Subject: Desktop laser engraver, 2,000 a year

Hello,

We build small workshop machines and sell them through hobby and craft dealers. Our customers ask for an open desktop laser engraver for wood, leather and card. They want one that covers a large sign in one go but can be put away after use. We expect to sell 2,000 a year.

The work area must be 370 x 370 mm, on material from thin card up to 35 mm thick. We want 10 W of blue diode light at the work and an engraving speed of 167 mm/s. No more than 5 mm at each end of a line should be lost to speeding up and slowing down. Lines should land within 0.2 mm of the drawing.

Benches are small. The machine, leads aside, must stand on 700 mm of width and 620 mm of depth, and weigh no more than 4 kg. It runs indoors at 10 to 35 °C, in its own smoke, for up to four hours at a stretch.

It must run from the adapter we already stock: 12 V, 5 A, with a 5.5 x 2.1 mm plug. Please keep the draw to 50 W. Jobs arrive by USB or WiFi. One switch on the machine must stop both light and motion. We supply goggles, but we also want the glare around the burning spot screened.

Dealers do the repairs. They should be able to change the laser head, motors and worn running parts with hex keys, screwdrivers and spanners.

The dealer price has to stay under 200 euros, so parts and assembly may cost us 120 euros at most. We can't carry much tooling at this volume. How and where the parts are made is up to you.

Regards,
Product manager

## Design

**What 370 mm at 167 mm/s asks for**

Reaching 167 mm/s within 5 mm takes at least 0.167² / (2 × 0.005) = 2.8 m/s². I design for 4 m/s², which uses 3.5 mm. Nothing touches the work, so the loads are the machine's own weight and inertia. I estimate 0.7 kg for the laser head with its carriage, and 2.2 kg for everything that moves front to back.

**Fitting the travel into 620 mm of depth**

| Choice | Taken | Alternative | Why the alternative loses |
|---|---|---|---|
| Front-to-back motion | gantry moves over still work | moving bed | a 370 mm bed moving 370 mm sweeps 740 mm; we have 620 |
| Drive | toothed belt, 40 mm a turn | screw, 8 mm lead | 167 mm/s needs 1,250 rpm instead of 250 |
| Gantry drive | a motor on each side | one motor on one side | 2.2 kg × 4 m/s² × 240 mm / 52 mm wheelbase = 41 N of racking on the wheels |
| Guides | V-wheels in the frame's own grooves | 12 mm linear guides | 1.58 m of guide adds about 1 kg and leaves nothing of the 4 kg; three ground rails also strain the 120 euros |
| Light | two 5.5 W diodes, combined | one diode | 5.5 W is little more than half of what is asked |

The machine has no bed; the work lies on the table inside the frame. Front to back, the travel with its overruns (371.5 mm), the head's reach ahead of the gantry (79.6 mm) and the side wheels' reach behind it (38 mm) add up to 489 mm. The cross rails stand 490 mm apart.

**One rail section for frame and gantry**

All five rails are 20 × 20 mm V-slot: two of 530 mm, two of 460 mm and a 520 mm gantry. One section serves as frame, wheel track and belt channel, which saves different parts; what it does for the cost is still to be worked out.

Its second moment of area is about 6,600 mm⁴. With the head in the middle, the gantry sags 7 N × 444³ / (48 × 69,000 × 6,600) = 0.03 mm. A side rail under the heavier end of the gantry sags 14 N × 530³ / (48 × 69,000 × 6,600) = 0.10 mm. Together that is about half of a quarter turn on the 1 mm focus screw.

**Carriages that can be set without play**

Each side carriage is two 5 mm plates with four 24 mm acetal wheels between them. The head carriage has three wheels. Each wheel has two 625 bearings. Five of the eleven wheels sit on eccentric spacers with 0.6 mm of throw, one in each plate, so a spanner presses them into the groove with the axle kept square. The gantry's screws have 0.8 mm of hole play, and the right-hand pair stays within reach from above, so the span settles on the finished frame.

**Force on each axis**

| Axis | Needs | Motor gives |
|---|---|---|
| X, head | 0.7 kg × 4 = 2.8 N | 0.25 N·m / 6.37 mm = 39 N at standstill, about 25 N at speed |
| Y, gantry | 2.2 kg × 4 = 8.8 N | 78 N and about 50 N from two motors |
| Focus | about 10 N·mm | fingers on a 12 mm knob |

The margin covers wheel friction and loom drag, both still to be measured. There is no reducer: 20 teeth of 2 mm give 0.0125 mm for each sixteenth-step. The motors' own bearings carry the pulleys. I set the belts to about 12 N a strand, so a shaft sees 24 N, and about 40 N when a blocked axis stalls its motor.

**Focusing from card to thick board**

The head slides 40 mm on two 5 mm ground rods, moved by an M6 screw. The thread's slope is 1 / (π × 5.35) = 0.06, well below its friction, so it locks itself. Two spring plungers take up the play with 8.5 N each. Sideways acceleration of the 0.4 kg head asks 0.4 × 4 × 34 / 23 = 2.4 N at each rod.

**Heat, smoke and glare in a 40 mm head**

The diodes take 2.9 A × 8.6 V = 25 W and turn about 14 W of it into heat. They sit in a brass core inside a finned sink, under a 40 mm fan. Part of the fan's air leaves through a red shield around the lens, which is also meant to keep smoke off the glass. A cut-out in series with the diodes opens at 65 °C.

**Materials and processes at 2,000 a year**

| Pieces | Material | Process, and what it asks |
|---|---|---|
| Rails | 6063-T6 | stock V-slot, sawn, drilled and tapped; lead slots milled in the gantry |
| Plates, feet | 5052-H32, 5 mm | laser-cut, no tooling; accurate holes drilled, threads tapped, stop switch's pocket milled |
| V-wheel, 22,000 a year | acetal | moulded; bearing seats turned |
| Axle, 16,000 a year | C10C steel | cold headed, thread rolled |
| Corner connector, 8,000 a year | DC01 steel | stamped, bent, then tapped near the bend |
| Bracket, slider, mount, sink, belt clip | 6063-T6 | extruded, sawn, then drilled, tapped and milled; one constant section each |
| Focus screw | 303 stainless | turned, knurled |
| Diode core | brass C360 | turned, milled |
| Lens barrel, wheel spacer | 6061-T6 | turned |
| Shield | red acrylic | moulded, 0.6° draft |
| Head cover | clear acrylic | laser-cut |
| Controller cover, foot pad, label | ABS, rubber, PET | die-cut |

Only the wheel and the shield need injection moulds. Motors, pulleys, belts, bearings, eccentric spacers, rods, plungers, fan, optics, switches, groove cover and screws are bought.

**Leads that follow two axes**

The controller stands on the rear right foot. A flat loom runs from there to the right carriage with 500 mm between its ties; the travel needs 475 mm. A second lead arches to the head, 560 mm for a need of 510 mm. The left motor's lead crosses inside the gantry rail's bore.

The stop switch sits in the front right foot. Its two AWG 18 leads run through the right rail's lower groove, behind a cover strip that keeps them off the passing carriage. The end stops therefore sit in the upper grooves.

**Assembly and repair**

1. Press the bearings into the wheels and fit pulleys to the motors.
2. Roll the head carriage onto the gantry rail with the X belt in its clip, then add the upper side plates, idler, axles, wheels and lower side plates.
3. Build the laser head. Its two steering mirrors are aligned with the diodes lit, then fixed with UV glue.
4. Lay the stop switch's leads in the right side rail's lower groove and press the cover in over them. Slide the side rails through the carriages, close the frame, and fit end stops, feet and controller.
5. Clamp the Y belts, screw on the head and tie the leads.

In service the head comes off with one plug, one cable tie and four side screws. A side wheel is freed by drawing its axle upward. The motors' screws lie between the side plates, so for a motor, or for a right-hand outer wheel under the X motor, the lower plate comes off first.

**Check against the brief**

- Work area 370 × 370 mm: met, with 372 mm of travel across and 371.5 mm front to back.
- Work up to 35 mm thick: met. The focus rises to 40 mm and the lowest head wheel passes at 44.5 mm, for boards up to about 390 mm wide.
- 10 W at the work: to be tested. The diodes are rated 11 W together, which leaves little for losses in mirrors and lens. At 2.9 A, not 3 A, they give 10.6 W. A plain lens would pass 92% of that, 9.8 W, so both its faces are coated for 450 nm; at an assumed loss of 0.5% a face it passes 99%, 10.5 W. Mirrors and warm diodes may take under 5% of that, to be measured at the work; if they take more, it needs stronger diodes at the same current.
- 167 mm/s, reached within 5 mm: met by calculation, at 3.5 mm.
- Lines within 0.2 mm: to be tested. The twist of the gantry under the overhanging head is the open question.
- Footprint: met, 606 × 556 mm. The loom's loop also needs up to about 200 mm of clear table beyond the right motor, most of it with the gantry at the rear.
- Put away after use: not shown. The machine doesn't fold, and its arched lead stands over 300 mm high; the buyer has to be asked whether that suits the customers' storage.
- Mass: not shown. I estimate about 3.5 kg, or 3.9 kg with the loose steel sheet. That leaves 0.1 kg for the safety parts and lower shield still to come, so their mass has to be added up and the whole weighed.
- Four hours at 35 °C in smoke: to be tested.
- 12 V, 5 A adapter: met by calculation at about 4.1 A, through a 5.5 × 2.1 mm jack.
- 50 W: not shown. Head 2.67 A, motors 1.2 A and logic 0.15 A make 48.2 W, and the 1.3 m of lead to the stop switch and back loses 0.4 W more. The AWG 22 cores to the head and back, over 2.1 m, lose at least 0.8 W. That is at least 49.4 W on estimated currents, a thin margin that has to be measured; above 50 W, the motors' current must come down.
- USB and WiFi: met for USB; the controller's ESP32-S3 has both. The WiFi range through the 16 × 8 mm opening in the aluminium foot has to be tested.
- One stop switch: met, in the front right foot. It breaks the 12 V lead, so motors and beam lose their power together. On the rear face, beside the supply jack, the user would have to reach round the machine.
- Glare screened: missed in the last 7 mm above the work, where the shield ends. It must reach lower; how near, with smoke still carried off and the diodes still cooled, has to be tested.
- Repair with hand tools: met for head, motors, wheels and Y belts. Plain cable ties would have to be cut and renewed, so these are releasable ones, 4.8 mm wide in 5.4 mm holes. To be tested for the X belt, whose clip goes into the groove before the side plates are on; missed for the left motor's lead, whose plug is crimped on after threading. That lead must be supplied crimped with a loose housing, if a trial shows that its contacts pass the bore.
- 120 euros: not costed. Parts, assembly and tools have to be priced for 2,000 a year before release. The shared rail section, the wheels in its grooves and the laser-cut plates are meant to serve it.
- Little tooling: not costed. It takes two moulds, five extrusion dies, tools for heading and stamping, and a few cutting dies.

Some weak spots, left for price and mass, stay open. There is no flame sensor, interlock or key switch, so this stays an open high-power laser that needs goggles and someone watching. I can't leave it at that: the machine must get the key switch, interlock connector, manual reset, emission lamp and beam stop that IEC 60825-1 asks of Class 4. All five are missed so far; their circuit and their places have to be worked out. It must also get a flame sensor that cuts the beam, once tests show that it tells a flame from the burning spot. Goggles and someone watching are needed even then. The motors run open loop, and a blocked axis loses its place until it is homed. Nothing cuts the beam meanwhile, so it can go on burning in one place; a way to sense the stall and cut the beam has to be worked out. The loose leads have no chain to guide them, and must be run over the full travel to see whether they snag or break. The table needs a sheet under the work, so a matt steel one of 400 × 400 × 0.3 mm, 0.38 kg, comes in the box.

The model that follows has no key switch, interlock, reset, emission lamp, beam stop, flame sensor, stall sensing, lower shield or ready-crimped lead for the left motor. All of them hold up its release. The steel sheet is bought cut to size and isn't drawn.

design.py (build123d, millimetres) builds the pieces and their assembly, and ends with product, the parts list, where each made piece names the folder of its shop programs. Its other words: bodies: what moves as one, the first standing still; joins: how the copies of a body hold; joints: a tree, each at 0 in the pose drawn; stops: copies that meet at the end of a range; couples: gears, screws, belts and cables; followers: pushed along until they touch; cables: drawn only; order: each copy with the way it comes from, and how far; show: about six seconds of the product at work; beside: lies by the product; yearly: how many are made in a year; spec: the ratings, loads, sizes and flows of such a product; drives: what moves each axis; tools: tool points with their payload. Part 1 of 3:

FILE: design.py
"""Open-frame diode laser engraver: a belt-driven gantry on 20 x 20 V-slot rails, 370 x 370 mm of work area."""
from functools import cache
from math import asin, atan2, cos, hypot, sin

from build123d import *


# ---- Rails: 20 x 20 V-slot, slot 6
RAIL, RAIL_CORNER, RAIL_BORE = 20, 1.5, 4.2
SLOT_MOUTH, SLOT_OPENING, SLOT_WIDTH, SLOT_FLOOR = 9.2, 6.2, 12, 6
LIP, SLOT_DEPTH = 1.8, 6
END_TAP_DEPTH = 14

# ---- Frame
PLATE = 5
FRAME_WIDTH, FRAME_LENGTH, FRAME_TOP = 500, 540, 60
SIDE_LENGTH, CROSS_LENGTH = FRAME_LENGTH - 2 * PLATE, FRAME_WIDTH - 2 * RAIL
SIDE_X, CROSS_Y, RAIL_Z = (FRAME_WIDTH - RAIL) / 2, (SIDE_LENGTH - RAIL) / 2, FRAME_TOP - RAIL / 2
FOOT_WIDTH, FOOT_EAR, FOOT_WAIST, FOOT_SOLE, FOOT_SCREW_PITCH = 48, 22, 38, 30, 23
PAD_LENGTH, PAD_HEIGHT, PAD_PROUD = 18, 4, 1
FOOT_HEIGHT = FRAME_TOP - PAD_PROUD
BELT_SLOT, BELT_SLOT_X = (2, 8), 7
CONTROL_FOOT_WIDTH, CONTROL_SCREW_PITCH = 130, 105
LOOM_EAR, LOOM_EAR_TIE, LOOM_EAR_HOLES = (19, 25), 13, 14  # the loom is tied to this ear of the controller's foot, so that its plug takes no pull
CONNECTOR_STRIP, CONNECTOR_WIDTH, CONNECTOR_NECK, CONNECTOR_BEND = 2.5, 9, 5.8, 2.5
CONNECTOR_LEGS, CONNECTOR_HOLES, CONNECTOR_SET = (25, 8.2), (15, 4.7), 4  # the leg in the side rail ends short of the rear wheel's track
NUT_LENGTH, NUT_WIDTH, NUT_NECK, NUT_FLANGE = 10, 10, 1, 2.7  # a belt passes behind the nut
CLEAR_M2, CLEAR_M3, CLEAR_M5, AXLE_HOLE = 2.4, 3.4, 5.5, 5.2
SINK_M3 = 6.8  # ISO 10642
TAP_RUN_OUT, LEAD_IN, THREAD_CHAMFER = 1.5, 0.4, 0.7
GROOVE_COVER, GROOVE_COVER_Y = 470, 10  # covers the stop switch's leads wherever the right carriage passes

# ---- Wheels: two 625 bearings in each
WHEEL_D, WHEEL_WIDTH, WHEEL_CROWN, WHEEL_RIB_D = 24, 10.2, 5.3, 14  # the eccentric spacers press the flanks 0.035 into the grooves
BEARING_BORE, BEARING_D, BEARING_WIDTH, BEARING_RING_D, BEARING_PLAY, SHIM = 5, 16, 5, 8.5, 0.02, 1
WHEEL_SEAT_D = BEARING_D - 0.08
WHEEL_ROW = 20
SPACER_D, SPACER_NOSE_D, SPACER_BORE, SPACER_LENGTH = 10, 8, 5.1, 6
ECCENTRIC_AF, SPIGOT_D, SPIGOT_LENGTH, SPIGOT_CHAMFER, THROW, SPIGOT_HOLE = 10, 7.1, 2.5, 0.2, 0.6, 7.2  # stock eccentric spacer for V-wheels
STACK = SHIM / 2 + BEARING_WIDTH + SPACER_LENGTH
AXLE_HEAD_D, AXLE_HEAD, AXLE_NECK_D, AXLE_NECK = 12, 4.5, 7.5, 5
AXLE_D, AXLE_LENGTH, AXLE_THREAD, AXLE_KEY, AXLE_SOCKET, WASHER_M5 = 4.94, 43, 14, 4, 3, 1

# ---- Drives: NEMA 17 steppers, 20-tooth GT2 pulleys, 6 mm belts
MOTOR, MOTOR_LENGTH, MOTOR_BELL, MOTOR_HOLES, MOTOR_PILOT_D, MOTOR_SHAFT = 42.3, 30, 7, 31, 22, 20
MOTOR_X, MOTOR_POST_D, MOTOR_POST, WASHER_M3 = 278, 7, 20, 0.5  # the washer keeps the screws within the 4.5 that the motor allows them
TEETH, BELT_PITCH, PULLEY_D, FLANGE_D = 20, 2, 12.2, 16
PULLEY_HUB, PULLEY_FACE, PULLEY_FLANGE = 7.5, 7, 1.5
BELT_WIDTH, BELT, BELT_BACK = 6, 1, 0.65  # no teeth are drawn: the Y belts are as thick as when pinched, the X belt is its back alone
MM_PER_DEGREE = TEETH * BELT_PITCH / 360

# ---- Gantry
TRAVEL, OVERRUN, Y_REAR_END = 370, 1, 206  # the home switches trip within the overrun
FRONT_OVERRUN, END_STOP = 0.5, (10, 5)  # a stop on each side rail meets its carriage while the head is still 1 clear of the front rail
GANTRY_Y, HEAD_X = 71, -1
GANTRY_LENGTH, GANTRY_SHIFT = 520, -5
LOWER_Z, UPPER_Z = RAIL_Z - STACK - PLATE, RAIL_Z + STACK
GANTRY_Z = UPPER_Z + PLATE + RAIL / 2
WHEEL_PITCH = 52
SIDE_PLATE, SIDE_PLATE_CORNER, TAB_END, TAB_WIDTH = (61, 70), 8, 58, 41
SIDE_PLATE_SHIFT = 0.5
MOTOR_OUT = MOTOR_X - SIDE_X
GANTRY_SCREWS, GANTRY_HOLE, GANTRY_SEAT = (-18, 5), 4.8, (8.5, 7)  # from above, with play to settle the span on the frame; the heads lie under the idler's slot nuts
BORE_SLOT, BORE_SLOT_X = (16, 4), 199.5  # the left motor's lead enters and leaves the gantry rail's bore here, beyond the wheels' track
LEAD_WINDOW, LEAD_WINDOW_AT, TIE_HOLE_AT = (20, 11), (-16.5, -12.5), (53, -5)  # the laser's plug lifts into this window
TIE, TIE_WIDTH, TIE_HOLE, ARCH_TIE, LOOM_TIE, HEAD_TIE = 1, 4.8, 5.4, (28, 7), (24, 9), (19.5, 6)
LEAD_TIE, LEAD_TIE_AT, FRAME_TIE = (10, 5), (-23, 4), (13, 8)
IDLER_PLATE, IDLER_END, IDLER_SCREWS = (58, 20), 7, (24, 42)
IDLER_WIDTH, IDLER_FLANGE_D = 8, 18

# ---- Head carriage
HEAD_PLATE_WIDTH, HEAD_WHEEL_PITCH = 80, 56
WING, TONGUE_WIDTH, TONGUE_END, HUMP_WIDTHS, HUMP_TOP = (-9, 32.5), 46, -30, (52, 34), 41.5
WING_RELIEF = 12  # the front plate's right wing is cut back up to here, clear of the laser's wires
WINDOW, WINDOW_Z = (32, 8), 31.5
CLIP_LENGTH, CLIP_SCREW_PITCH, CLIP_THREAD = 40, 24, 3.8
CLIP_SLIT, CLIP_TOOTH_D, CLIP_TOOTH_AT, CLIP_FLOOR = 0.8, 1.3, 5.95, 1.3  # GT2: back 0.63, teeth 0.75

# ---- Focus slide, from the gantry rail's centre
BRACKET_WIDTH, BRACKET_DEPTH, BRACKET_WALL, BRACKET_BOTTOM, BRACKET_HEIGHT = 36, 14, 2.5, -28, 85
BRACKET_SCREWS = ((-5.5, -8), (5.5, -8), (-5.5, 20), (5.5, 20))
FRONT_FACE = STACK + PLATE
SCREW_OUT, ROD_D, ROD_PITCH = 8.5, 5, 23
ROD_SEAT_D, ROD_SCREW_HOLE, ROD_THREAD, JOURNAL_HOLE, HEAD_ROOM_D = 5.03, 3.2, 7, 6.1, 10.8
FOCUS_DOWN, FOCUS_UP, FOCUS_LEAD = 6, 34, 1
SLIDER_WIDTH, SLIDER_BACK, SLIDER_WALL_AT, SLIDER_WALL, SLIDER_HEIGHT = 33.95, 5, 6.3, 5.5, 62
SLIDER_FRONT = SLIDER_WALL_AT + SLIDER_WALL
SLIDER_BLOCK = BRACKET_HEIGHT - 2 * BRACKET_WALL - FOCUS_DOWN - FOCUS_UP
SLIDER_BORES, SLIDER_NUT, SLIDER_RELIEF_D, SLIDER_RECESS = (5.05, 5.15), 16, 6.6, (11.6, 5.5)
PRELOAD_Z, PRELOAD_BODY, PRELOAD_BALL, PRELOAD_PROUD = 16, (4, 9), 2.5, 0.2  # a spring plunger, pressed in 0.6 of its 0.8, holds each bore on its greased rod with 8.5 N
SIDE_SCREWS = (36, 56)
KNOB_D, KNOB, KNOB_CHAMFER, KNOB_NECK_D, KNOB_NECK, COLLAR_D, COLLAR = 12, 22, 0.8, 8, 9, 10, 6
FOCUS_SCREW_D, FOCUS_SCREW_LENGTH, FOCUS_THREAD = 6, 59, 50
END_PLAY = 0.4  # the focus screw runs free on a nylon washer; its thread locks itself
WASHER_M6, CIRCLIP_GROOVE_D, CIRCLIP_GROOVE, CIRCLIP = 1.6, 5, 0.75, 0.7
MOUNT_WALL, MOUNT_FLANGE, MOUNT_SCREW_PITCH, MOUNT_SCREW_Z = 2.5, 3, 16, (10, 46)

# ---- Laser head, from the heat sink's underside. The focus lies 45 below it
HEAD, SINK_LENGTH, SINK_CORNER, SINK_BORE = 40, 68, 1.5, 20
GROOVES, GROOVE_PITCH, GROOVE, FRONT_GROOVE_DEPTH, SIDE_GROOVE_DEPTHS = 8, 3.3, 1.7, 4.5, (9, 9, 7, 6)
FAN_HOLES, FAN_HEIGHT, SHIELD_HOLES = 32, 20, 30.4
CORE_D, CORE_SEAT_D, CORE_LENGTH, CORE_ROOF, LENS_ROOM, EXIT_HOLE = 24, 24.05, 30, 11, (15, 10), (7, 12.5)  # the core is bedded in thermal paste
CORE_SCREW_Z, CORE_SCREW, LEAD_HOLE_D, LEAD_HOLE_Z, GROMMET_BORE = (7, 25), 6, 4.5, 58, 3.2
DIODE_PITCH, DIODE_D, DIODE_FLANGE, DIODE_CAN_D, DIODE_CAN, BEAM_HOLE = 11, 9, 1.5, 6.8, 7.5, 4  # TO-5 can
BENCH, MIRROR_HEIGHT, MIRROR_BED, KNIFE_LEG, STEERING_LEG, STEERING_DROP = 7, 5, 0.1, 5, 4, 2.4
CUT_OUT, CUT_OUT_POCKET, CUT_OUT_AT = (5.4, 2.4, 13.5), (6, 9), (0, -7.2)
BARREL_THREAD_D, BARREL_THREAD, BARREL_COLLAR_D, BARREL_COLLAR, BARREL_NOSE_D, BARREL_NOSE, BARREL_BORE = 16, 7, 19, 4, 12, 8, 8
DIODE_SEAT_D, DIODE_SUNK = DIODE_D - 0.02, 0.3
CAN_HOLE = (DIODE_CAN_D + 0.2, DIODE_SUNK + DIODE_FLANGE + DIODE_CAN + 0.5)
BARREL_PITCH, BARREL_RELIEF, CORE_THREAD = 1, (14.4, 2), BARREL_THREAD + 1
LENS_D, LENS, LENS_SEAT_D, LENS_SEAT = 10, 3, 10.1, 4
SHIELD_HEIGHT, SHIELD_WALL, SHIELD_TOP, SHIELD_DRAFT, SHIELD_FILLET = 38, 1.5, 39.8, 0.6, 0.4
SHIELD_OPENING, SHIELD_OPENING_CORNER = (35.6, 23), 2  # a cross between the screws' lugs: the fins' air passes on through the shield, and keeps smoke off the lens
BOARD, BOARD_SPACER, COVER_POST, POST_D, HEAD_COVER = 1.6, 4, 15, 6, 2  # the head tie fits between the plug and the cover
LEAD_SOCKET_AT, DIODE_SOCKET_AT, FAN_SOCKET_AT, CHOKE_AT = (-15, 5), (15, -5), (15, 5), (0, -13)
COVER_NOTCH = (13, 9)
LABEL = (38, 44, 0.2)
SLIDER_Z = GANTRY_Z + BRACKET_BOTTOM + BRACKET_WALL + FOCUS_DOWN
SINK_Z = SLIDER_Z + SLIDER_HEIGHT - SINK_LENGTH
BEAM_OUT = FRONT_FACE + SCREW_OUT + SLIDER_FRONT + MOUNT_WALL + HEAD / 2

# ---- Boards, switches and work
CONTROLLER, CONTROLLER_AT = (110, 35), (239, 3)
COVER_HOLES, USB_POST_AT = ((14, 4), (14, 31), (103, 4), (103, 31)), (68, 31)  # the fifth post takes the USB plug's push
CONTROLLER_HOLES = (*COVER_HOLES, USB_POST_AT)
CONTROLLER_POST, COVER_SPACER, CONTROLLER_COVER, COVER_SPAN, COVER_TOP, COVER_EAR_D = 15, 2, 1.5, (-1, 108), 29, 10
LOOM_SOCKET_AT, USB_AT, ANTENNA_AT, JACK_AT = (9, 17.5), (78, 30.5), (75, 7), (94, 6.5)
STOP_AT = (7.5, -28)  # on the front right foot, from the side rail's axis
USB_OPENING, ANTENNA_OPENING, STOP_OPENING, JACK_THREAD, JACK_PITCH = (13, 9), (16, 8), (19, 12.7), 8, 1
STOP_POCKET, STOP_POCKET_CORNER, STOP_PANEL = (25, 10), 3, 2.5  # the rocker switch's wings grip a panel of 3 at most
JUNCTION, JUNCTION_AT, JUNCTION_SPACER = (19, 27), (-20, 0), 7
JUNCTION_HOLES, JUNCTION_WINDOW, JUNCTION_WINDOW_AT = ((6.5, -11), (6.5, 11)), (12, 16.5), (3, 0.5)
JUNCTION_IN_AT, JUNCTION_OUT_AT, Y_SWITCH_PADS = (1.5, 0.5), (-1.5, -10), ((7, -1.8), (7, 1.8))
SUPPLY_PADS = ((94, 13.3), (94, 8.7))
SWITCH, SWITCH_HOLES, SWITCH_HOLE_UP, SWITCH_LEADS, PLUNGER_OFF, PLUNGER_OUT = (12.8, 6.5, 5.8), 6.5, 1.5, 5.08, 5, 2  # three leads: C, NO and NC, counted from the plunger's end
X_SWITCH_AT, Y_SWITCH_AT = (-23.1, 7.1), (0, 30)
WORK, WORK_AT = (350, 320, 6), (16, 0)

UP = (Align.CENTER, Align.CENTER, Align.MIN)
DOWN = (Align.CENTER, Align.CENTER, Align.MAX)


# ======================================================================== sketch helpers
def rounded_outline(corners):
    """A closed outline through (x, y, corner radius)."""
    with BuildSketch() as sketch:
        with BuildLine():
            Polyline([c[:2] for c in corners], close=True)
        make_face()
        for x, y, radius in corners:
            if radius:
                fillet(sketch.vertices().sort_by_distance((x, y, 0))[0], radius)
    return sketch.sketch


def mirrored(half):
    """The corners of one half, followed by their mirror images about the y axis."""
    return [*half, *[(-x, y, *rest) for x, y, *rest in reversed(half)]]


def turned(profile):
    """The solid of revolution about z through (radius, z)."""
    with BuildPart() as part:
        with BuildSketch(Plane.XZ):
            with BuildLine():
                Polyline(profile, close=True)
            make_face()
        revolve(axis=Axis.Z)
    return part.part


def sleeve(outside, bore, length):
    with BuildPart() as part:
        with BuildSketch():
            Circle(outside / 2)
            Circle(bore / 2, mode=Mode.SUBTRACT)
        extrude(amount=length)
    return part.part


def square(pitch):
    return [(sx * pitch / 2, sy * pitch / 2) for sx, sy in ((-1, -1), (1, -1), (1, 1), (-1, 1))]


def on(origin, z, x=(1, 0, 0)):
    """A place at origin, with the piece's z and x axes along these directions."""
    return Plane(origin, x_dir=x, z_dir=z).location


# ======================================================================== frame
@cache
def rail_section():
    top, waist = RAIL / 2, RAIL / 2 - SLOT_DEPTH + (SLOT_WIDTH - SLOT_FLOOR) / 2
    slot = mirrored([(SLOT_FLOOR / 2, top - SLOT_DEPTH), (SLOT_WIDTH / 2, waist), (SLOT_WIDTH / 2, top - LIP), (SLOT_OPENING / 2, top - LIP),
                     (SLOT_OPENING / 2, top - (SLOT_MOUTH - SLOT_OPENING) / 2), (SLOT_MOUTH / 2, top)])
    with BuildSketch() as section:
        RectangleRounded(RAIL, RAIL, RAIL_CORNER)
        with PolarLocations(0, 4):
            Polygon(*slot, align=None, mode=Mode.SUBTRACT)
        Circle(RAIL_BORE / 2, mode=Mode.SUBTRACT)
    return section.sketch


def make_side_rail():
    with BuildPart() as rail:
        extrude(rail_section(), SIDE_LENGTH / 2, both=True)
        with Locations(Plane.XY.offset(SIDE_LENGTH / 2), -Plane.XY.offset(-SIDE_LENGTH / 2)):
            Cylinder(5 / 2, END_TAP_DEPTH, align=DOWN, mode=Mode.SUBTRACT)  # M5
    return rail.part


def make_cross_rail():
    with BuildPart() as rail:
        extrude(rail_section(), CROSS_LENGTH / 2, both=True)
    return rail.part


GANTRY_HOLES = [s * (SIDE_X + x) - GANTRY_SHIFT for s in (-1, 1) for x in GANTRY_SCREWS]
BORE_SLOTS = [s * BORE_SLOT_X - GANTRY_SHIFT for s in (-1, 1)]


def make_gantry_rail():
    """z runs along the rail, y up."""
    with BuildPart() as rail:
        extrude(rail_section(), GANTRY_LENGTH / 2, both=True)
        with Locations([on((0, RAIL / 2, z), (0, 1, 0)) for z in GANTRY_HOLES]):
            CounterBoreHole(GANTRY_HOLE / 2, GANTRY_SEAT[0] / 2, GANTRY_SEAT[1])
        with BuildSketch(Plane.XZ):
            with Locations([(0, z) for z in BORE_SLOTS]):
                SlotOverall(*BORE_SLOT, rotation=90)
        extrude(amount=RAIL / 2, mode=Mode.SUBTRACT)
    return rail.part


def sole(middle):
    """The corners of the notch that takes a rubber pad. A foot's origin is on the side rail's axis."""
    floor = RAIL / 2 - FOOT_HEIGHT
    roof = floor + PAD_HEIGHT - PAD_PROUD
    return [(middle - PAD_LENGTH / 2, floor, 0), (middle - PAD_LENGTH / 2, roof, 0), (middle + PAD_LENGTH / 2, roof, 0), (middle + PAD_LENGTH / 2, floor, 0)]


PAD_X, CONTROL_PAD_X = (FOOT_SOLE - RAIL) / 2, 1


def foot_outline():
    edge, floor, ear = -RAIL / 2, RAIL / 2 - FOOT_HEIGHT, RAIL / 2 - FOOT_EAR
    return rounded_outline([(edge, RAIL / 2, 1), (edge, floor, 2), *sole(PAD_X), (edge + FOOT_SOLE, floor, 2), (edge + FOOT_WAIST, ear, 2),
                            (edge + FOOT_WIDTH, ear, 2), (edge + FOOT_WIDTH, RAIL / 2, 1)])


BELT_SLOTS = [(s * BELT_SLOT_X, 0) for s in (-1, 1)]


def make_foot():
    with BuildPart() as foot:
        extrude(foot_outline(), PLATE)
        with BuildSketch():
            with Locations((0, 0), (FOOT_SCREW_PITCH, 0)):
                Circle(CLEAR_M5 / 2)
            with Locations(BELT_SLOTS):
                SlotOverall(BELT_SLOT[1], BELT_SLOT[0], rotation=90)
        extrude(amount=PLATE, mode=Mode.SUBTRACT)
    return foot.part


def on_control_foot(u, v):
    """Where a point of the controller board lies on its foot."""
    return SIDE_X - CONTROLLER_AT[0] + u, CONTROLLER_AT[1] - RAIL_Z + v


LOOM_LEVEL = on_control_foot(*LOOM_SOCKET_AT)[1]
LOOM_TIE_HOLES = [(-RAIL / 2 - LOOM_EAR_TIE, LOOM_LEVEL + s * LOOM_EAR_HOLES / 2) for s in (-1, 1)]


def make_controller_foot():
    edge, floor = -RAIL / 2, RAIL / 2 - FOOT_HEIGHT
    tip, high, low = edge - LOOM_EAR[0], LOOM_LEVEL + LOOM_EAR[1] / 2, LOOM_LEVEL - LOOM_EAR[1] / 2
    with BuildPart() as foot:
        extrude(rounded_outline([(edge, RAIL / 2, 1), (edge, high, 2.5), (tip, high, 3), (tip, low, 3), (edge, low, 2.5), (edge, floor, 2), *sole(CONTROL_PAD_X),
                                 (edge + CONTROL_FOOT_WIDTH, floor, 2), (edge + CONTROL_FOOT_WIDTH, RAIL / 2, 1)]), PLATE)
        with BuildSketch():
            with Locations(LOOM_TIE_HOLES):
                Circle(TIE_HOLE / 2)
            with Locations((0, 0), (FOOT_SCREW_PITCH, 0), (CONTROL_SCREW_PITCH, 0)):
                Circle(CLEAR_M5 / 2)
            with Locations([on_control_foot(*hole) for hole in CONTROLLER_HOLES]):
                Circle(3 / 2)  # M3
            with Locations(on_control_foot(*JACK_AT)):
                Circle(JACK_THREAD / 2)  # M8 x 1 for the 5.5 x 2.1 jack
            for at, size in ((USB_AT, USB_OPENING), (ANTENNA_AT, ANTENNA_OPENING)):
                with Locations(on_control_foot(*at)):
                    RectangleRounded(*size, 2.5)
        extrude(amount=PLATE, mode=Mode.SUBTRACT)
    return foot.part


def make_stop_foot():
    """The front right foot, with the stop switch in it; z = 0 is its outer face."""
    with BuildPart() as foot:
        add(make_foot())
        with BuildSketch():
            with Locations(STOP_AT):
                Rectangle(*STOP_OPENING)
        extrude(amount=PLATE, mode=Mode.SUBTRACT)
        with BuildSketch(Plane.XY.offset(STOP_PANEL)):
            with Locations(STOP_AT):
                RectangleRounded(*STOP_POCKET, STOP_POCKET_CORNER)
        extrude(amount=PLATE - STOP_PANEL, mode=Mode.SUBTRACT)
    return foot.part


def make_foot_pad():
    with BuildPart() as pad:
        Box(PAD_LENGTH, PLATE, PAD_HEIGHT, align=UP)
    return pad.part


def make_slot_nut():
    """M5 sliding nut for slot 6; z = 0 is the rail's face."""
    half, neck, back = NUT_WIDTH / 2, SLOT_OPENING / 2 - 0.2, -LIP - NUT_FLANGE
    with BuildPart() as nut:
        with BuildSketch(Plane.YZ):
            Polygon(*mirrored([(half - 1.2, back), (half, back + 1.2), (half, -LIP), (neck, -LIP), (neck, NUT_NECK - LIP)]), align=None)
        extrude(amount=NUT_LENGTH / 2, both=True)
        Hole(5 / 2)
    return nut.part


def make_groove_cover():
    """Pressed into a groove, its two legs spring out behind the lips; z = 0 is the rail's face."""
    neck, step = SLOT_OPENING / 2 - 0.1, (SLOT_MOUTH - SLOT_OPENING) / 2
    with BuildPart() as cover:
        with BuildSketch(Plane.YZ):
            Polygon(*mirrored([(neck - 1, -1.2), (neck - 1, -LIP - 1.3), (neck - 0.2, -LIP - 1.3), (neck + 0.4, -LIP - 0.7), (neck + 0.4, -LIP - 0.05), (neck, -LIP - 0.05),
                               (neck, -step), (neck + step - 0.2, -0.2)]), align=None)
        extrude(amount=GROOVE_COVER / 2, both=True)
    return cover.part


CONNECTOR_START = LIP - CONNECTOR_BEND


def connector_leg(reach):
    """The corners of a flat leg, from the end of the bend to this far from the frame's inside corner."""
    half, neck, length = CONNECTOR_WIDTH / 2, CONNECTOR_NECK / 2, reach + CONNECTOR_START
    return [(0, -neck, 0), (half - neck, -half, 0), (length, -half, 1.3), (length, half, 1.3), (half - neck, half, 0), (0, neck, 0)]


def make_corner_connector():
    """A bent strip whose set screws press it behind the lips of two grooves. The origin is the frame's inside corner; the legs run along -x and -y."""
    outside = CONNECTOR_BEND + CONNECTOR_STRIP
    planes = Plane((CONNECTOR_START, LIP, 0), x_dir=(-1, 0, 0), z_dir=(0, 1, 0)), Plane((LIP, CONNECTOR_START, 0), x_dir=(0, -1, 0), z_dir=(1, 0, 0))
    with BuildPart() as connector:
        with BuildSketch():
            with Locations((CONNECTOR_START, CONNECTOR_START)):
                Circle(outside)
                Circle(CONNECTOR_BEND, mode=Mode.SUBTRACT)
                Rectangle(outside, outside, align=(Align.MIN, Align.MIN), mode=Mode.INTERSECT)
        extrude(amount=CONNECTOR_NECK / 2, both=True)
        for plane, reach, screw in zip(planes, CONNECTOR_LEGS, CONNECTOR_HOLES):
            with BuildSketch(plane):
                add(rounded_outline(connector_leg(reach)))
                with Locations((screw + CONNECTOR_START, 0)):
                    Circle(4 / 2, mode=Mode.SUBTRACT)  # M4
            extrude(amount=CONNECTOR_STRIP)
    return connector.part


# ======================================================================== wheels
def wheel_profile(seat_d=WHEEL_SEAT_D):
    rim, half, seat, mouth = WHEEL_D / 2, WHEEL_WIDTH / 2, seat_d / 2, WHEEL_SEAT_D / 2 + LEAD_IN
    side = [(WHEEL_RIB_D / 2, SHIM / 2), (seat, SHIM / 2), (seat, half - mouth + seat), (mouth, half), (rim - half + WHEEL_CROWN / 2, half), (rim, WHEEL_CROWN / 2)]
    return [*side, *[(r, -z) for r, z in reversed(side)]]


def make_v_wheel():
    with BuildPart() as wheel:
        add(turned(wheel_profile()))
    return wheel.part


def make_bearing_inner_ring():
    return sleeve(BEARING_RING_D, BEARING_BORE, BEARING_WIDTH)


def make_bearing_outer_ring():
    ring, shield, top = BEARING_RING_D / 2 + BEARING_PLAY, BEARING_D / 2 - 1.3, BEARING_WIDTH
    return turned([(ring, 0.3), (shield, 0.3), (shield, 0), (BEARING_D / 2, 0), (BEARING_D / 2, top), (shield, top), (shield, top - 0.3), (ring, top - 0.3)])


def make_wheel_shim():
    return sleeve(SPACER_NOSE_D, SPACER_BORE, SHIM)


def spacer_profile():
    """z = 0 lies on the plate; the nose bears on the inner ring alone."""
    bore, rim, step = SPACER_BORE / 2, SPACER_D / 2, (SPACER_D - SPACER_NOSE_D) / 2
    return [(bore, 0), (rim, 0), (rim, SPACER_LENGTH - step), (rim - step, SPACER_LENGTH), (bore, SPACER_LENGTH)]


def make_wheel_spacer():
    with BuildPart() as spacer:
        add(turned(spacer_profile()))
    return spacer.part


def make_eccentric_spacer():
    """The bore lies off the spigot's axis. An adjusted wheel has one in each plate, turned alike with a 10 mm spanner; the lock nut is left alone. z = 0 lies on the plate."""
    nose = (SPACER_D - SPACER_NOSE_D) / 2
    with BuildPart() as spacer:
        with BuildSketch():
            RegularPolygon(ECCENTRIC_AF / 2, 6, major_radius=False)
        extrude(amount=SPACER_LENGTH - nose)
        Cylinder(SPIGOT_D / 2, SPIGOT_LENGTH, align=DOWN)
        chamfer(spacer.edges().sort_by(Axis.Z)[0], SPIGOT_CHAMFER)
        with Locations((-THROW, 0)):
            Cylinder(SPACER_NOSE_D / 2, SPACER_LENGTH, align=UP)
            Hole(SPACER_BORE / 2)
    return spacer.part


def axle_profile(thread_d=5):
    """z = 0 is the shoulder that bears on the upper plate's washer."""
    top, head, start = AXLE_NECK + AXLE_HEAD, AXLE_HEAD_D / 2, AXLE_THREAD - AXLE_LENGTH
    return [(0, -AXLE_LENGTH), (thread_d / 2 - 0.5, -AXLE_LENGTH), (thread_d / 2, 0.5 - AXLE_LENGTH), (thread_d / 2, start), (AXLE_D / 2, start + 0.5), (AXLE_D / 2, 0), (AXLE_NECK_D / 2, 0),
            (AXLE_NECK_D / 2, AXLE_NECK), (head - 0.4, AXLE_NECK), (head, AXLE_NECK + 0.4), (head, top - 2), (head - 0.6, top - 0.9), (head - 1.8, top - 0.2), (head - 3, top), (0, top)]


def make_wheel_axle():
    with BuildPart() as axle:
        add(turned(axle_profile()))
        with BuildSketch(Plane.XY.offset(AXLE_NECK + AXLE_HEAD)):
            RegularPolygon(AXLE_KEY / 2, 6, major_radius=False)
        extrude(amount=-AXLE_SOCKET, mode=Mode.SUBTRACT)
    return axle.part


# ======================================================================== side carriages: origin over the side rail, x outward
SIDE_WHEELS = [(sx * WHEEL_ROW, sy * WHEEL_PITCH / 2) for sx in (1, -1) for sy in (-1, 1)]
MOTOR_SCREWS = [(MOTOR_OUT + x, y) for x, y in square(MOTOR_HOLES)]
SPIGOT_SEATS = [(x, y + THROW * (1 if y > 0 else -1)) for x, y in SIDE_WHEELS[2:]]
GANTRY_THREADS = [(x, 0) for x in GANTRY_SCREWS]
LEAD_TIE_HOLE = (LEAD_TIE_AT[0] + TIE / 2, -LEAD_TIE_AT[1])
Y_SWITCH_HOLES = [(Y_SWITCH_AT[0] + s * SWITCH_HOLES / 2, Y_SWITCH_AT[1] + SWITCH_HOLE_UP) for s in (-1, 1)]
JUNCTION_SCREWS = [(JUNCTION_AT[0] + x, JUNCTION_AT[1] + y) for x, y in JUNCTION_HOLES]


def side_plate_outline():
    inner, outer, side = SIDE_PLATE_SHIFT - SIDE_PLATE[0] / 2, SIDE_PLATE_SHIFT + SIDE_PLATE[0] / 2, SIDE_PLATE[1] / 2
    half = [(inner, -side, SIDE_PLATE_CORNER), (outer, -side, SIDE_PLATE_CORNER), (outer, -TAB_WIDTH / 2, 3), (TAB_END, -TAB_WIDTH / 2, 2)]
    return rounded_outline([*half, *[(x, -y, r) for x, y, r in reversed(half)]])


def upper_plate():
    with BuildPart() as plate:
        extrude(side_plate_outline(), PLATE)
        with Locations(SIDE_WHEELS[:2]):
            Hole(AXLE_HOLE / 2)
        with Locations(SPIGOT_SEATS):
            Hole(SPIGOT_HOLE / 2)
        with Locations(GANTRY_THREADS):
            Hole(4 / 2)  # M4
    return plate.part


def make_left_upper_plate():
    with BuildPart() as plate:
        add(upper_plate())
    return plate.part


def make_right_upper_plate():
    with BuildPart() as plate:
        add(upper_plate())
        with BuildSketch():
            with Locations(MOTOR_SCREWS):
                Circle(CLEAR_M3 / 2)
            with Locations(TIE_HOLE_AT):
                Circle(TIE_HOLE / 2)
            with Locations((MOTOR_OUT, 0)):
                Circle(FLANGE_D / 2 + 1)
            with Locations(LEAD_WINDOW_AT):
                RectangleRounded(*LEAD_WINDOW, 2.5)
        extrude(amount=PLATE, mode=Mode.SUBTRACT)
    return plate.part


def lower_plate():
    with BuildPart() as plate:
        extrude(side_plate_outline(), PLATE)
        with BuildSketch():
            with Locations(SIDE_WHEELS[:2]):
                Circle(AXLE_HOLE / 2)
            with Locations(SPIGOT_SEATS):
                Circle(SPIGOT_HOLE / 2)
            with Locations(MOTOR_SCREWS):
                Circle(CLEAR_M3 / 2)
            with Locations((MOTOR_OUT, 0)):
                Circle(MOTOR_PILOT_D / 2 + 0.2)  # NEMA 17 pilot
        extrude(amount=PLATE, mode=Mode.SUBTRACT)
    return plate.part


def make_left_lower_plate():
    with BuildPart() as plate:
        add(lower_plate())
        with Locations(LEAD_TIE_HOLE):
            Hole(TIE_HOLE / 2)
    return plate.part


def make_right_lower_plate():
    with BuildPart() as plate:
        add(lower_plate())
        with BuildSketch():
            with Locations(Y_SWITCH_HOLES):
                Circle(2 / 2)  # M2
            with Locations(JUNCTION_SCREWS):
                Circle(CLEAR_M2 / 2)  # the junction board is undone from below, and slides out between the wheels
            with Locations(Vector(JUNCTION_AT) + Vector(JUNCTION_WINDOW_AT)):
                RectangleRounded(*JUNCTION_WINDOW, 2.5)
        extrude(amount=PLATE, mode=Mode.SUBTRACT)
    return plate.part


def make_idler_plate():
    """The origin is the idler's axis."""
    start, end, side = -IDLER_END, IDLER_PLATE[0] - IDLER_END, IDLER_PLATE[1] / 2
    with BuildPart() as plate:
        extrude(rounded_outline([(start, -side, 3), (end, -side, 1), (end, side, 1), (start, side, 3)]), PLATE)
        with Locations([(x, 0) for x in IDLER_SCREWS]):
            Hole(CLEAR_M5 / 2)
        Hole(AXLE_HOLE / 2)
    return plate.part


# ======================================================================== drives
MOTOR_SOCKET, PLUG_GRIP = (16, 6, 8), 0.04


def make_motor():
    """NEMA 17 stepper, its case: z = 0 is the flange, the socket looks along +y."""
    with BuildPart() as motor:
        for top, length, corner in ((0, MOTOR_BELL, 5), (-MOTOR_BELL, MOTOR_LENGTH - 2 * MOTOR_BELL, 7), (MOTOR_BELL - MOTOR_LENGTH, MOTOR_BELL, 5)):
            with BuildSketch(Plane.XY.offset(top)) as outline:
                Rectangle(MOTOR, MOTOR)
                chamfer(outline.vertices(), corner)
            extrude(amount=-length)
        Cylinder(MOTOR_PILOT_D / 2, 2, align=UP)
        with Locations((0, MOTOR / 2, -MOTOR_LENGTH)):
            Box(*MOTOR_SOCKET, align=(Align.CENTER, Align.MIN, Align.MIN))
        with Locations((0, MOTOR / 2 + 1, 2 - MOTOR_LENGTH)):
            Box(14, 5, 4, align=(Align.CENTER, Align.MIN, Align.MIN), mode=Mode.SUBTRACT)  # JST PH, 6 pole
        Hole(5.06 / 2)
        with Locations((0, 0, -MOTOR_BELL)):
            Cylinder(22.4 / 2, MOTOR_LENGTH - 2 * MOTOR_BELL, align=DOWN, mode=Mode.SUBTRACT)
        with Locations(square(MOTOR_HOLES)):
            Hole(3 / 2)
        with Locations((0, 0, -MOTOR_LENGTH)):
            Cylinder(9 / 2, 2, align=UP, mode=Mode.SUBTRACT)
            with Locations(square(MOTOR_HOLES)):
                Cylinder(6 / 2, 2, align=UP, mode=Mode.SUBTRACT)
    return motor.part


def make_motor_rotor():
    with BuildPart() as rotor:
        with Locations((0, 0, MOTOR_SHAFT)):
            Cylinder(5 / 2, MOTOR_SHAFT + MOTOR_LENGTH - 2, align=DOWN)
        with Locations((0, 0, -MOTOR_BELL - 0.1)):
            Cylinder(22 / 2, MOTOR_LENGTH - 2 * MOTOR_BELL - 0.2, align=DOWN)
        with Locations((2, 0, MOTOR_SHAFT)):
            Box(1, 5, 16, align=(Align.MIN, Align.CENTER, Align.MAX), mode=Mode.SUBTRACT)
    return rotor.part


def make_motor_plug():
    with BuildPart() as plug:
        Box(14 + PLUG_GRIP, 4, 7, align=UP)
    return plug.part


def toothed_rim():
    with BuildSketch() as rim:
        Circle(PULLEY_D / 2)
        with PolarLocations(PULLEY_D / 2 - 0.2, TEETH):
            Circle(0.55, mode=Mode.SUBTRACT)
    return rim.sketch


PULLEY_SCREW_Z = -(PULLEY_FACE + PULLEY_HUB) / 2


def make_pulley():
    """GT2, 20 teeth, bore 5: z = 0 is the middle of the belt, the hub lies below."""
    with BuildPart() as pulley:
        extrude(toothed_rim(), PULLEY_FACE / 2, both=True)
        with Locations((0, 0, PULLEY_FACE / 2)):
            Cylinder(FLANGE_D / 2, PULLEY_FLANGE, align=UP)
        with Locations((0, 0, -PULLEY_FACE / 2)):
            Cylinder(FLANGE_D / 2, PULLEY_HUB, align=DOWN)
        Hole(5 / 2)
        with Locations([on((0, 0, PULLEY_SCREW_Z), way, (0, 0, 1)) for way in ((1, 0, 0), (0, 1, 0))]):
            Cylinder(3 / 2, FLANGE_D, align=UP, mode=Mode.SUBTRACT)  # M3
    return pulley.part


def make_idler():
    with BuildPart() as idler:
        extrude(toothed_rim(), PULLEY_FACE / 2, both=True)
        with Locations((0, 0, PULLEY_FACE / 2), on((0, 0, -PULLEY_FACE / 2), (0, 0, -1))):
            Cylinder(IDLER_FLANGE_D / 2, (IDLER_WIDTH - PULLEY_FACE) / 2, align=UP)
        Hole(7.06 / 2)
        with Locations((0, 0, IDLER_WIDTH / 2), on((0, 0, -IDLER_WIDTH / 2), (0, 0, -1))):
            Cylinder(10 / 2, 0.3, align=DOWN, mode=Mode.SUBTRACT)  # the bearings' shields lie behind their inner rings
    return idler.part


def make_idler_race():
    """The inner rings of the idler's bearings."""
    with BuildPart() as race:
        Cylinder(7 / 2, IDLER_WIDTH)
        Hole(5 / 2)
    return race.part


# The X belt is an open length whose ends meet in the belt clip; it is drawn as a loop that lies still
def make_x_belt():
    with BuildPart() as belt:
        with BuildSketch():
            SlotCenterToCenter(2 * MOTOR_X, PULLEY_D + 2 * BELT_BACK)
            SlotCenterToCenter(2 * MOTOR_X, PULLEY_D, mode=Mode.SUBTRACT)
        extrude(amount=BELT_WIDTH / 2, both=True)
    return belt.part


BELT_CLAMP_Y, BELT_LOOP, BELT_TAIL, BELT_RAMP = SIDE_LENGTH / 2 - 9, 4, 10, 12
BELT_FLOOR = RAIL / 2 - SLOT_DEPTH + BELT / 2


def band(edge):
    """A belt on edge. edge(off) gives one of its faces, off from its middle, as a line and its two ends."""
    (back, *back_ends), (face, *face_ends) = edge(BELT / 2), edge(-BELT / 2)
    with BuildPart() as belt:
        with BuildSketch():
            with BuildLine():
                add([back, face])
                for ends in zip(back_ends, face_ends):
                    Line(*ends)
            make_face()
        extrude(amount=BELT_WIDTH / 2, both=True)
    return belt.part


# A Y belt is one length, drawn as the run that lies still in the groove and the bight that travels with the carriage
def make_y_belt():
    """Pinched at both ends of the outer groove; the spare end is tucked back through the front foot. x points outward from the rail's axis."""
    def edge(off):
        floor, loop, end, clamp, nose = BELT_FLOOR + off, BELT_SLOT_X + off, SIDE_LENGTH / 2, BELT_CLAMP_Y + NUT_LENGTH / 2, -FRAME_LENGTH / 2 - BELT_LOOP
        with BuildLine() as line:
            Polyline((floor, clamp), (floor, -clamp), (loop, 0.5 - end), (loop, nose))
            RadiusArc((loop, nose), (-loop, nose), loop)
            Line((-loop, nose), (-loop, BELT_TAIL - end))
        return line.line, (floor, clamp), (-loop, BELT_TAIL - end)
    return band(edge)


def make_y_belt_bight():
    """Out of the groove behind one outer wheel, round the pulley, and back behind the other."""
    def edge(off):
        behind, pulley = WHEEL_ROW - (WHEEL_D + BELT) / 2 + off, (PULLEY_D + BELT) / 2 + off
        wheel, reach, half = WHEEL_ROW - behind, MOTOR_OUT - WHEEL_ROW, WHEEL_PITCH / 2
        lean = atan2(half, reach) - asin((wheel + pulley) / hypot(reach, half))
        ends = [(BELT_FLOOR + BELT + off, s * (half + BELT_RAMP)) for s in (-1, 1)]
        with BuildLine() as line:
            for s, end in zip((-1, 1), ends):
                leave = (WHEEL_ROW - wheel * sin(lean), s * (half - wheel * cos(lean)))
                Polyline(end, (behind, s * (half + 2)), (behind, s * half))
                RadiusArc((behind, s * half), leave, -s * wheel)
                Line(leave, (MOTOR_OUT + pulley * sin(lean), s * pulley * cos(lean)))
            ThreePointArc(*[(MOTOR_OUT + pulley * x, pulley * y) for x, y in ((sin(lean), -cos(lean)), (1, 0), (sin(lean), cos(lean)))])
        return line.line, *ends
    return band(edge)


# ======================================================================== head carriage: origin on the gantry rail's axis
HEAD_WHEELS = [(-HEAD_WHEEL_PITCH / 2, WHEEL_ROW), (HEAD_WHEEL_PITCH / 2, WHEEL_ROW), (0, -WHEEL_ROW)]
HEAD_SPIGOT_SEAT = (THROW, -WHEEL_ROW)
CLIP_SCREWS = [(s * CLIP_SCREW_PITCH / 2, 0) for s in (-1, 1)]
CLIP_TEETH = [(k + 0.5) * BELT_PITCH - CLIP_LENGTH / 2 for k in range(CLIP_LENGTH // BELT_PITCH)]
CLIP_TOP, CLIP_SEAT = SLOT_OPENING / 2 - 0.4, -BELT_WIDTH / 2 - 0.1


def head_plate_outline(right_wing=WING[0]):
    """The right wing's edge starts this high."""
    corners = mirrored([(TONGUE_WIDTH / 2, TONGUE_END, 2), (TONGUE_WIDTH / 2, WING[0], 2), (HEAD_PLATE_WIDTH / 2, WING[0], 3), (HEAD_PLATE_WIDTH / 2, WING[1], 3),
                        (HUMP_WIDTHS[0] / 2, WING[1], 3), (HUMP_WIDTHS[1] / 2, HUMP_TOP, 4)])
    corners[2] = (HEAD_PLATE_WIDTH / 2, right_wing, 3)
    return rounded_outline(corners)


def make_front_head_plate():
    with BuildPart() as plate:
        extrude(head_plate_outline(WING_RELIEF), PLATE)
        with Locations(HEAD_WHEELS[:2]):
            Hole(AXLE_HOLE / 2)
        with Locations(HEAD_SPIGOT_SEAT):
            Hole(SPIGOT_HOLE / 2)
        with Locations(BRACKET_SCREWS):
            Hole(3 / 2)  # M3
    return plate.part


def make_rear_head_plate():
    with BuildPart() as plate:
        extrude(head_plate_outline(), PLATE)
        with BuildSketch():
            with Locations(HEAD_WHEELS[:2]):
                Circle(AXLE_HOLE / 2)
            with Locations(HEAD_SPIGOT_SEAT):
                Circle(SPIGOT_HOLE / 2)
            with Locations(CLIP_SCREWS):
                Circle(CLEAR_M3 / 2)
            with Locations((0, WINDOW_Z)):
                SlotOverall(*WINDOW)
        extrude(amount=PLATE, mode=Mode.SUBTRACT)
    return plate.part


def clip_section():
    """A key that reaches into the gantry rail's rear groove: x from the rail's axis toward the plate, y up."""
    inner, outer, foot = RAIL / 2 - SLOT_DEPTH + 0.3, RAIL / 2 - LIP - 0.3, CLIP_SEAT - CLIP_FLOOR
    corners = [(STACK, -CLIP_TOP), (STACK, CLIP_TOP), (inner, CLIP_TOP), (inner, CLIP_SEAT + 0.2), (inner + CLIP_FLOOR + 0.2, foot), (outer, foot), (outer, -CLIP_TOP)]
    return rounded_outline([(x, y, 0) for x, y in corners])


def make_belt_clip():
    """Each end of the X belt lies in the slit with ten of its teeth in mesh; the groove's flank keeps it from rising out."""
    with BuildPart() as clip:
        extrude(clip_section(), CLIP_LENGTH / 2, both=True)
        with Locations([on((CLIP_TOOTH_AT, CLIP_SEAT, z), (0, 1, 0)) for z in CLIP_TEETH]):
            Cylinder(CLIP_TOOTH_D / 2, BELT_WIDTH, align=UP, mode=Mode.SUBTRACT)
        with Locations((PULLEY_D / 2, CLIP_SEAT, 0)):
            Box(CLIP_SLIT, BELT_WIDTH, CLIP_LENGTH, align=(Align.MIN, Align.MIN, Align.CENTER), mode=Mode.SUBTRACT)
        with Locations([on((STACK, 0, z), (1, 0, 0), (0, 1, 0)) for z, _ in CLIP_SCREWS]):
            Cylinder(3 / 2, CLIP_THREAD, align=DOWN, mode=Mode.SUBTRACT)  # M3
            Cylinder(2.5 / 2, STACK - PULLEY_D / 2 - CLIP_SLIT, align=DOWN, mode=Mode.SUBTRACT)
    return clip.part


# ======================================================================== focus slide
RODS = [(s * ROD_PITCH / 2, 0) for s in (-1, 1)]
BRACKET_TOP = BRACKET_BOTTOM + BRACKET_HEIGHT


def bracket_section():
    """y = 0 lies on the front plate, z = 0 on the gantry rail's axis."""
    low, high, wall = BRACKET_BOTTOM, BRACKET_TOP, BRACKET_WALL
    return rounded_outline([(0, low, 0.5), (0, high, 0.5), (-BRACKET_DEPTH, high, 0.5), (-BRACKET_DEPTH, high - wall, 0.5), (-wall, high - wall, 0.5),
                            (-wall, low + wall, 0.5), (-BRACKET_DEPTH, low + wall, 0.5), (-BRACKET_DEPTH, low, 0.5)])


def make_focus_bracket():
    with BuildPart() as bracket:
        extrude(Plane.YZ * bracket_section(), BRACKET_WIDTH / 2, both=True)
        with Locations([(x, -SCREW_OUT, BRACKET_TOP) for x, _ in RODS]):
            Hole(ROD_SCREW_HOLE / 2)
            CounterSinkHole(ROD_SEAT_D / 2, ROD_SEAT_D / 2 + LEAD_IN, BRACKET_WALL, counter_sink_angle=90)
        with Locations((0, -SCREW_OUT, BRACKET_TOP)):
            Hole(JOURNAL_HOLE / 2, BRACKET_WALL)
        with Locations([on((x, -BRACKET_WALL, z), (0, -1, 0)) for x, z in BRACKET_SCREWS]):
            CounterSinkHole(CLEAR_M3 / 2, SINK_M3 / 2, BRACKET_WALL, counter_sink_angle=90)
        with Locations(on((0, 0, -WHEEL_ROW), (0, -1, 0))):
            Cylinder(HEAD_ROOM_D / 2, BRACKET_WALL, align=UP, mode=Mode.SUBTRACT)  # room for the lower wheel's screw head
    return bracket.part


def slider_section():
    """The origin is on the focus screw's axis, at the slider's underside. The tall wall passes in front of the bracket."""
    front = -SLIDER_FRONT
    return rounded_outline([(front, 0, 0.5), (SLIDER_BACK, 0, 0.5), (SLIDER_BACK, SLIDER_BLOCK, 0.5), (-SLIDER_WALL_AT, SLIDER_BLOCK, 0.5), (-SLIDER_WALL_AT, SLIDER_HEIGHT, 0.5), (front, SLIDER_HEIGHT, 0.5)])


SIDE_SCREW_Y, SIDE_TAP_DEPTH = -SLIDER_WALL_AT - SLIDER_WALL / 2, 6


def make_slider():
    with BuildPart() as slider:
        extrude(Plane.YZ * slider_section(), SLIDER_WIDTH / 2, both=True)
        for rod, bore in zip(RODS, SLIDER_BORES):
            with Locations(rod):
                Hole(bore / 2)
        with Locations([on((x, 0, PRELOAD_Z), (0, -1, 0)) for x, _ in RODS]):
            Cylinder(PRELOAD_BODY[0] / 2, SLIDER_FRONT, align=UP, mode=Mode.SUBTRACT)  # M4
        Hole(FOCUS_SCREW_D / 2)  # M6
        Cylinder(SLIDER_RELIEF_D / 2, SLIDER_BLOCK - SLIDER_NUT, align=UP, mode=Mode.SUBTRACT)
        with BuildSketch(Plane.XY.offset(SLIDER_BLOCK)):
            with Locations((0, SLIDER_BACK / 2)):
                SlotCenterToCenter(SLIDER_BACK, SLIDER_RECESS[0], rotation=90)
        extrude(amount=-SLIDER_RECESS[1], mode=Mode.SUBTRACT)  # room for the circlip and the screw's plain shank
        with Locations([on((s * SLIDER_WIDTH / 2, SIDE_SCREW_Y, z), (s, 0, 0), (0, 1, 0)) for s in (-1, 1) for z in SIDE_SCREWS]):
            Cylinder(3 / 2, SIDE_TAP_DEPTH, align=DOWN, mode=Mode.SUBTRACT)  # M3
            Cylinder(2.5 / 2, SIDE_TAP_DEPTH + TAP_RUN_OUT, align=DOWN, mode=Mode.SUBTRACT)
    return slider.part


def make_preload_plunger():
    """Spring plunger M4 x 9, its body: z = 0 is the ball's end."""
    with BuildPart() as body:
        Cylinder(PRELOAD_BODY[0] / 2, PRELOAD_BODY[1], align=UP)
        Cylinder(PRELOAD_BALL / 2, PRELOAD_BALL - PRELOAD_PROUD, align=UP, mode=Mode.SUBTRACT)
        with Locations((0, 0, PRELOAD_BODY[1])):
            Box(PRELOAD_BODY[0], 0.6, 1, align=DOWN, mode=Mode.SUBTRACT)
    return body.part


def make_preload_ball():
    with BuildPart() as ball:
        with Locations((0, 0, PRELOAD_BALL / 2 - PRELOAD_PROUD)):
            Sphere(PRELOAD_BALL / 2)
    return ball.part


CIRCLIP_Z = -WASHER_M6 - BRACKET_WALL - END_PLAY


def focus_screw_profile():
    """z = 0 is the collar's underside."""
    shank, groove, knob, top = FOCUS_SCREW_D / 2, CIRCLIP_GROOVE_D / 2, COLLAR + KNOB_NECK, COLLAR + KNOB_NECK + KNOB
    return [(0, -FOCUS_SCREW_LENGTH), (shank - THREAD_CHAMFER, -FOCUS_SCREW_LENGTH), (shank, THREAD_CHAMFER - FOCUS_SCREW_LENGTH),
            (shank, CIRCLIP_Z - CIRCLIP_GROOVE), (groove, CIRCLIP_Z - CIRCLIP_GROOVE), (groove, CIRCLIP_Z), (shank, CIRCLIP_Z), (shank, 0), (COLLAR_D / 2, 0), (COLLAR_D / 2, COLLAR),
            (KNOB_NECK_D / 2, COLLAR), (KNOB_NECK_D / 2, knob), (KNOB_D / 2, knob), (KNOB_D / 2, top - KNOB_CHAMFER), (KNOB_D / 2 - KNOB_CHAMFER, top), (0, top)]


def make_focus_screw():
    with BuildPart() as screw:
        add(turned(focus_screw_profile()))
    return screw.part


def make_guide_rod():
    """It slips through the bracket's upper flange, and a screw from below draws it onto the lower one."""
    with BuildPart() as rod:
        Cylinder(ROD_D / 2, BRACKET_HEIGHT - BRACKET_WALL, align=UP)
        chamfer(rod.edges().filter_by(GeomType.CIRCLE), 0.2)
        Cylinder(3 / 2, ROD_THREAD, align=UP, mode=Mode.SUBTRACT)  # M3
    return rod.part


MOUNT_SCREWS = [(s * MOUNT_SCREW_PITCH / 2, z) for s in (-1, 1) for z in MOUNT_SCREW_Z]


def mount_section(stock=0):
    """y = 0 lies on the heat sink's back. The flanges are extruded with stock on their insides, and milled to fit the slider."""
    outer, inner, tip = HEAD / 2, HEAD / 2 - MOUNT_FLANGE - stock, MOUNT_WALL + SLIDER_WALL
    return rounded_outline(mirrored([(outer, 0, 0.5), (outer, tip, 0.5), (inner, tip, stock), (inner, MOUNT_WALL, stock)]))


def make_laser_mount():
    with BuildPart() as mount:
        extrude(mount_section(), SLIDER_HEIGHT, dir=(0, 0, 1))
        with Locations([on((x, MOUNT_WALL, z), (0, 1, 0)) for x, z in MOUNT_SCREWS]):
            CounterSinkHole(CLEAR_M3 / 2, SINK_M3 / 2, MOUNT_WALL, counter_sink_angle=90)
        with Locations([on((0, MOUNT_WALL + SLIDER_WALL / 2, z), (1, 0, 0), (0, 1, 0)) for z in SIDE_SCREWS]):
            Hole(CLEAR_M3 / 2)
    return mount.part


# ======================================================================== laser head: origin on the beam, at the heat sink's underside
def sink_section():
    depths = (*SIDE_GROOVE_DEPTHS, *reversed(SIDE_GROOVE_DEPTHS))
    with BuildSketch() as section:
        RectangleRounded(HEAD, HEAD, SINK_CORNER)
        for k, depth in enumerate(depths):
            along = (k - (GROOVES - 1) / 2) * GROOVE_PITCH
            with Locations((-HEAD / 2, along), (HEAD / 2, along)):
                SlotOverall(2 * depth, GROOVE, mode=Mode.SUBTRACT)
            with Locations((along, -HEAD / 2)):
                SlotOverall(2 * FRONT_GROOVE_DEPTH, GROOVE, rotation=90, mode=Mode.SUBTRACT)
        Circle(SINK_BORE / 2, mode=Mode.SUBTRACT)
    return section.sketch


SINK_TAPS = [*[((x, y, SINK_LENGTH), (0, 0, 1), 10) for x, y in square(FAN_HOLES)], *[((x, y, 0), (0, 0, -1), 6) for x, y in square(SHIELD_HOLES)],
             *[((x, HEAD / 2, z + SINK_LENGTH - SLIDER_HEIGHT), (0, 1, 0), 6.5) for x, z in MOUNT_SCREWS]]

def make_heat_sink():
    with BuildPart() as sink:
        extrude(sink_section(), SINK_LENGTH)
        Cylinder(CORE_SEAT_D / 2, CORE_LENGTH, align=UP, mode=Mode.SUBTRACT)
        Cone(CORE_SEAT_D / 2 + LEAD_IN, CORE_SEAT_D / 2, LEAD_IN, align=UP, mode=Mode.SUBTRACT)
        for at, way, depth in SINK_TAPS:
            with Locations(on(at, way)):
                Cylinder(3 / 2, depth, align=DOWN, mode=Mode.SUBTRACT)  # M3
                Cylinder(2.5 / 2, depth + TAP_RUN_OUT, align=DOWN, mode=Mode.SUBTRACT)
        with Locations([on((0, 0, z), (0, 1, 0)) for z in CORE_SCREW_Z]):
            Cylinder(3 / 2, HEAD, align=UP, mode=Mode.SUBTRACT)  # M3
        with Locations(on((0, 0, LEAD_HOLE_Z), (1, 0, 0), (0, 1, 0))):
            Cylinder(LEAD_HOLE_D / 2, HEAD, align=UP, mode=Mode.SUBTRACT)
    return sink.part


def make_grommet():
    """z = 0 lies on the fins."""
    bore, wall, length = GROMMET_BORE / 2, LEAD_HOLE_D / 2 + 0.02, (HEAD - SINK_BORE) / 2
    return turned([(bore, -length), (wall, -length), (wall, 0), (wall + 1, 0), (wall + 1, 0.8), (bore, 0.8)])


DIODES = [(s * DIODE_PITCH / 2, 0) for s in (-1, 1)]


ROOF_Z, BENCH_Y, DIODE_Z = CORE_LENGTH - CORE_ROOF, MIRROR_HEIGHT / 2 + MIRROR_BED, CORE_LENGTH - DIODE_SUNK


def make_diode_core():
    """Under the diodes lies a bench that is open to the front. There two steering mirrors turn the beams inward, and a knife-edge mirror sends them down side by side.
    Each steering mirror is turned and tilted in its bed of UV glue, with the diodes lit, until both beams burn one spot; then the glue is cured."""
    with BuildPart() as core:
        Cylinder(CORE_D / 2, CORE_LENGTH, align=UP)
        chamfer(core.edges().filter_by(GeomType.CIRCLE), LEAD_IN)
        for d, depth in (LENS_ROOM, EXIT_HOLE):
            Cylinder(d / 2, depth, align=UP, mode=Mode.SUBTRACT)
        Cylinder(BARREL_THREAD_D / 2, CORE_THREAD, align=UP, mode=Mode.SUBTRACT)  # M16 x 1
        with Locations((0, BENCH_Y, ROOF_Z)):
            Box(CORE_D, CORE_D, BENCH, align=(Align.CENTER, Align.MAX, Align.MAX), mode=Mode.SUBTRACT)
        with Locations([(x, y, CORE_LENGTH) for x, y in DIODES]):
            CounterSinkHole(DIODE_SEAT_D / 2, DIODE_SEAT_D / 2 + DIODE_SUNK, DIODE_SUNK + DIODE_FLANGE, counter_sink_angle=90)
            Cylinder(CAN_HOLE[0] / 2, CAN_HOLE[1], align=DOWN, mode=Mode.SUBTRACT)
            Cylinder(BEAM_HOLE / 2, CORE_ROOF, align=DOWN, mode=Mode.SUBTRACT)
        with Locations((*CUT_OUT_AT, CORE_LENGTH)):
            Cylinder(CUT_OUT_POCKET[0] / 2, CUT_OUT_POCKET[1], align=DOWN, mode=Mode.SUBTRACT)
    return core.part


DIODE_LEAD, DIODE_LEAD_PITCH = 5, 2.54


def make_laser_diode():
    """TO-5 can with its collimating lens: z = 0 is the flange's back."""
    with BuildPart() as diode:
        Cylinder(DIODE_D / 2, DIODE_FLANGE, align=DOWN)
        Cylinder(DIODE_CAN_D / 2, DIODE_FLANGE + DIODE_CAN, align=DOWN)
        with GridLocations(DIODE_LEAD_PITCH, 0, 2, 1):
            Cylinder(0.3, DIODE_LEAD, align=UP)
    return diode.part


def make_prism_mirror(leg):
    """Right-angle prism: the origin is the middle of its long face, which looks along +z."""
    half = hypot(leg, leg) / 2
    with BuildPart() as prism:
        with BuildSketch(Plane.XZ):
            Polygon((-half, 0), (0, -half), (half, 0), align=None)
        extrude(amount=MIRROR_HEIGHT / 2, both=True)
    return prism.part


def make_thermal_cut_out():
    with BuildPart() as switch:
        Box(*CUT_OUT, align=UP)
    return switch.part


def barrel_profile():
    """z = 0 is the shoulder that seats on the core."""
    thread, relief, seat, tip = BARREL_THREAD_D / 2, BARREL_RELIEF[0] / 2, LENS_SEAT_D / 2, -BARREL_COLLAR - BARREL_NOSE
    return [(BARREL_BORE / 2, tip), (BARREL_NOSE_D / 2, tip), (BARREL_COLLAR_D / 2, -BARREL_COLLAR), (BARREL_COLLAR_D / 2, 0), (relief, 0), (relief, BARREL_RELIEF[1]), (thread, BARREL_RELIEF[1]),
            (thread, BARREL_THREAD - THREAD_CHAMFER), (thread - THREAD_CHAMFER, BARREL_THREAD), (seat, BARREL_THREAD), (seat, BARREL_THREAD - LENS_SEAT), (BARREL_BORE / 2, BARREL_THREAD - LENS_SEAT)]
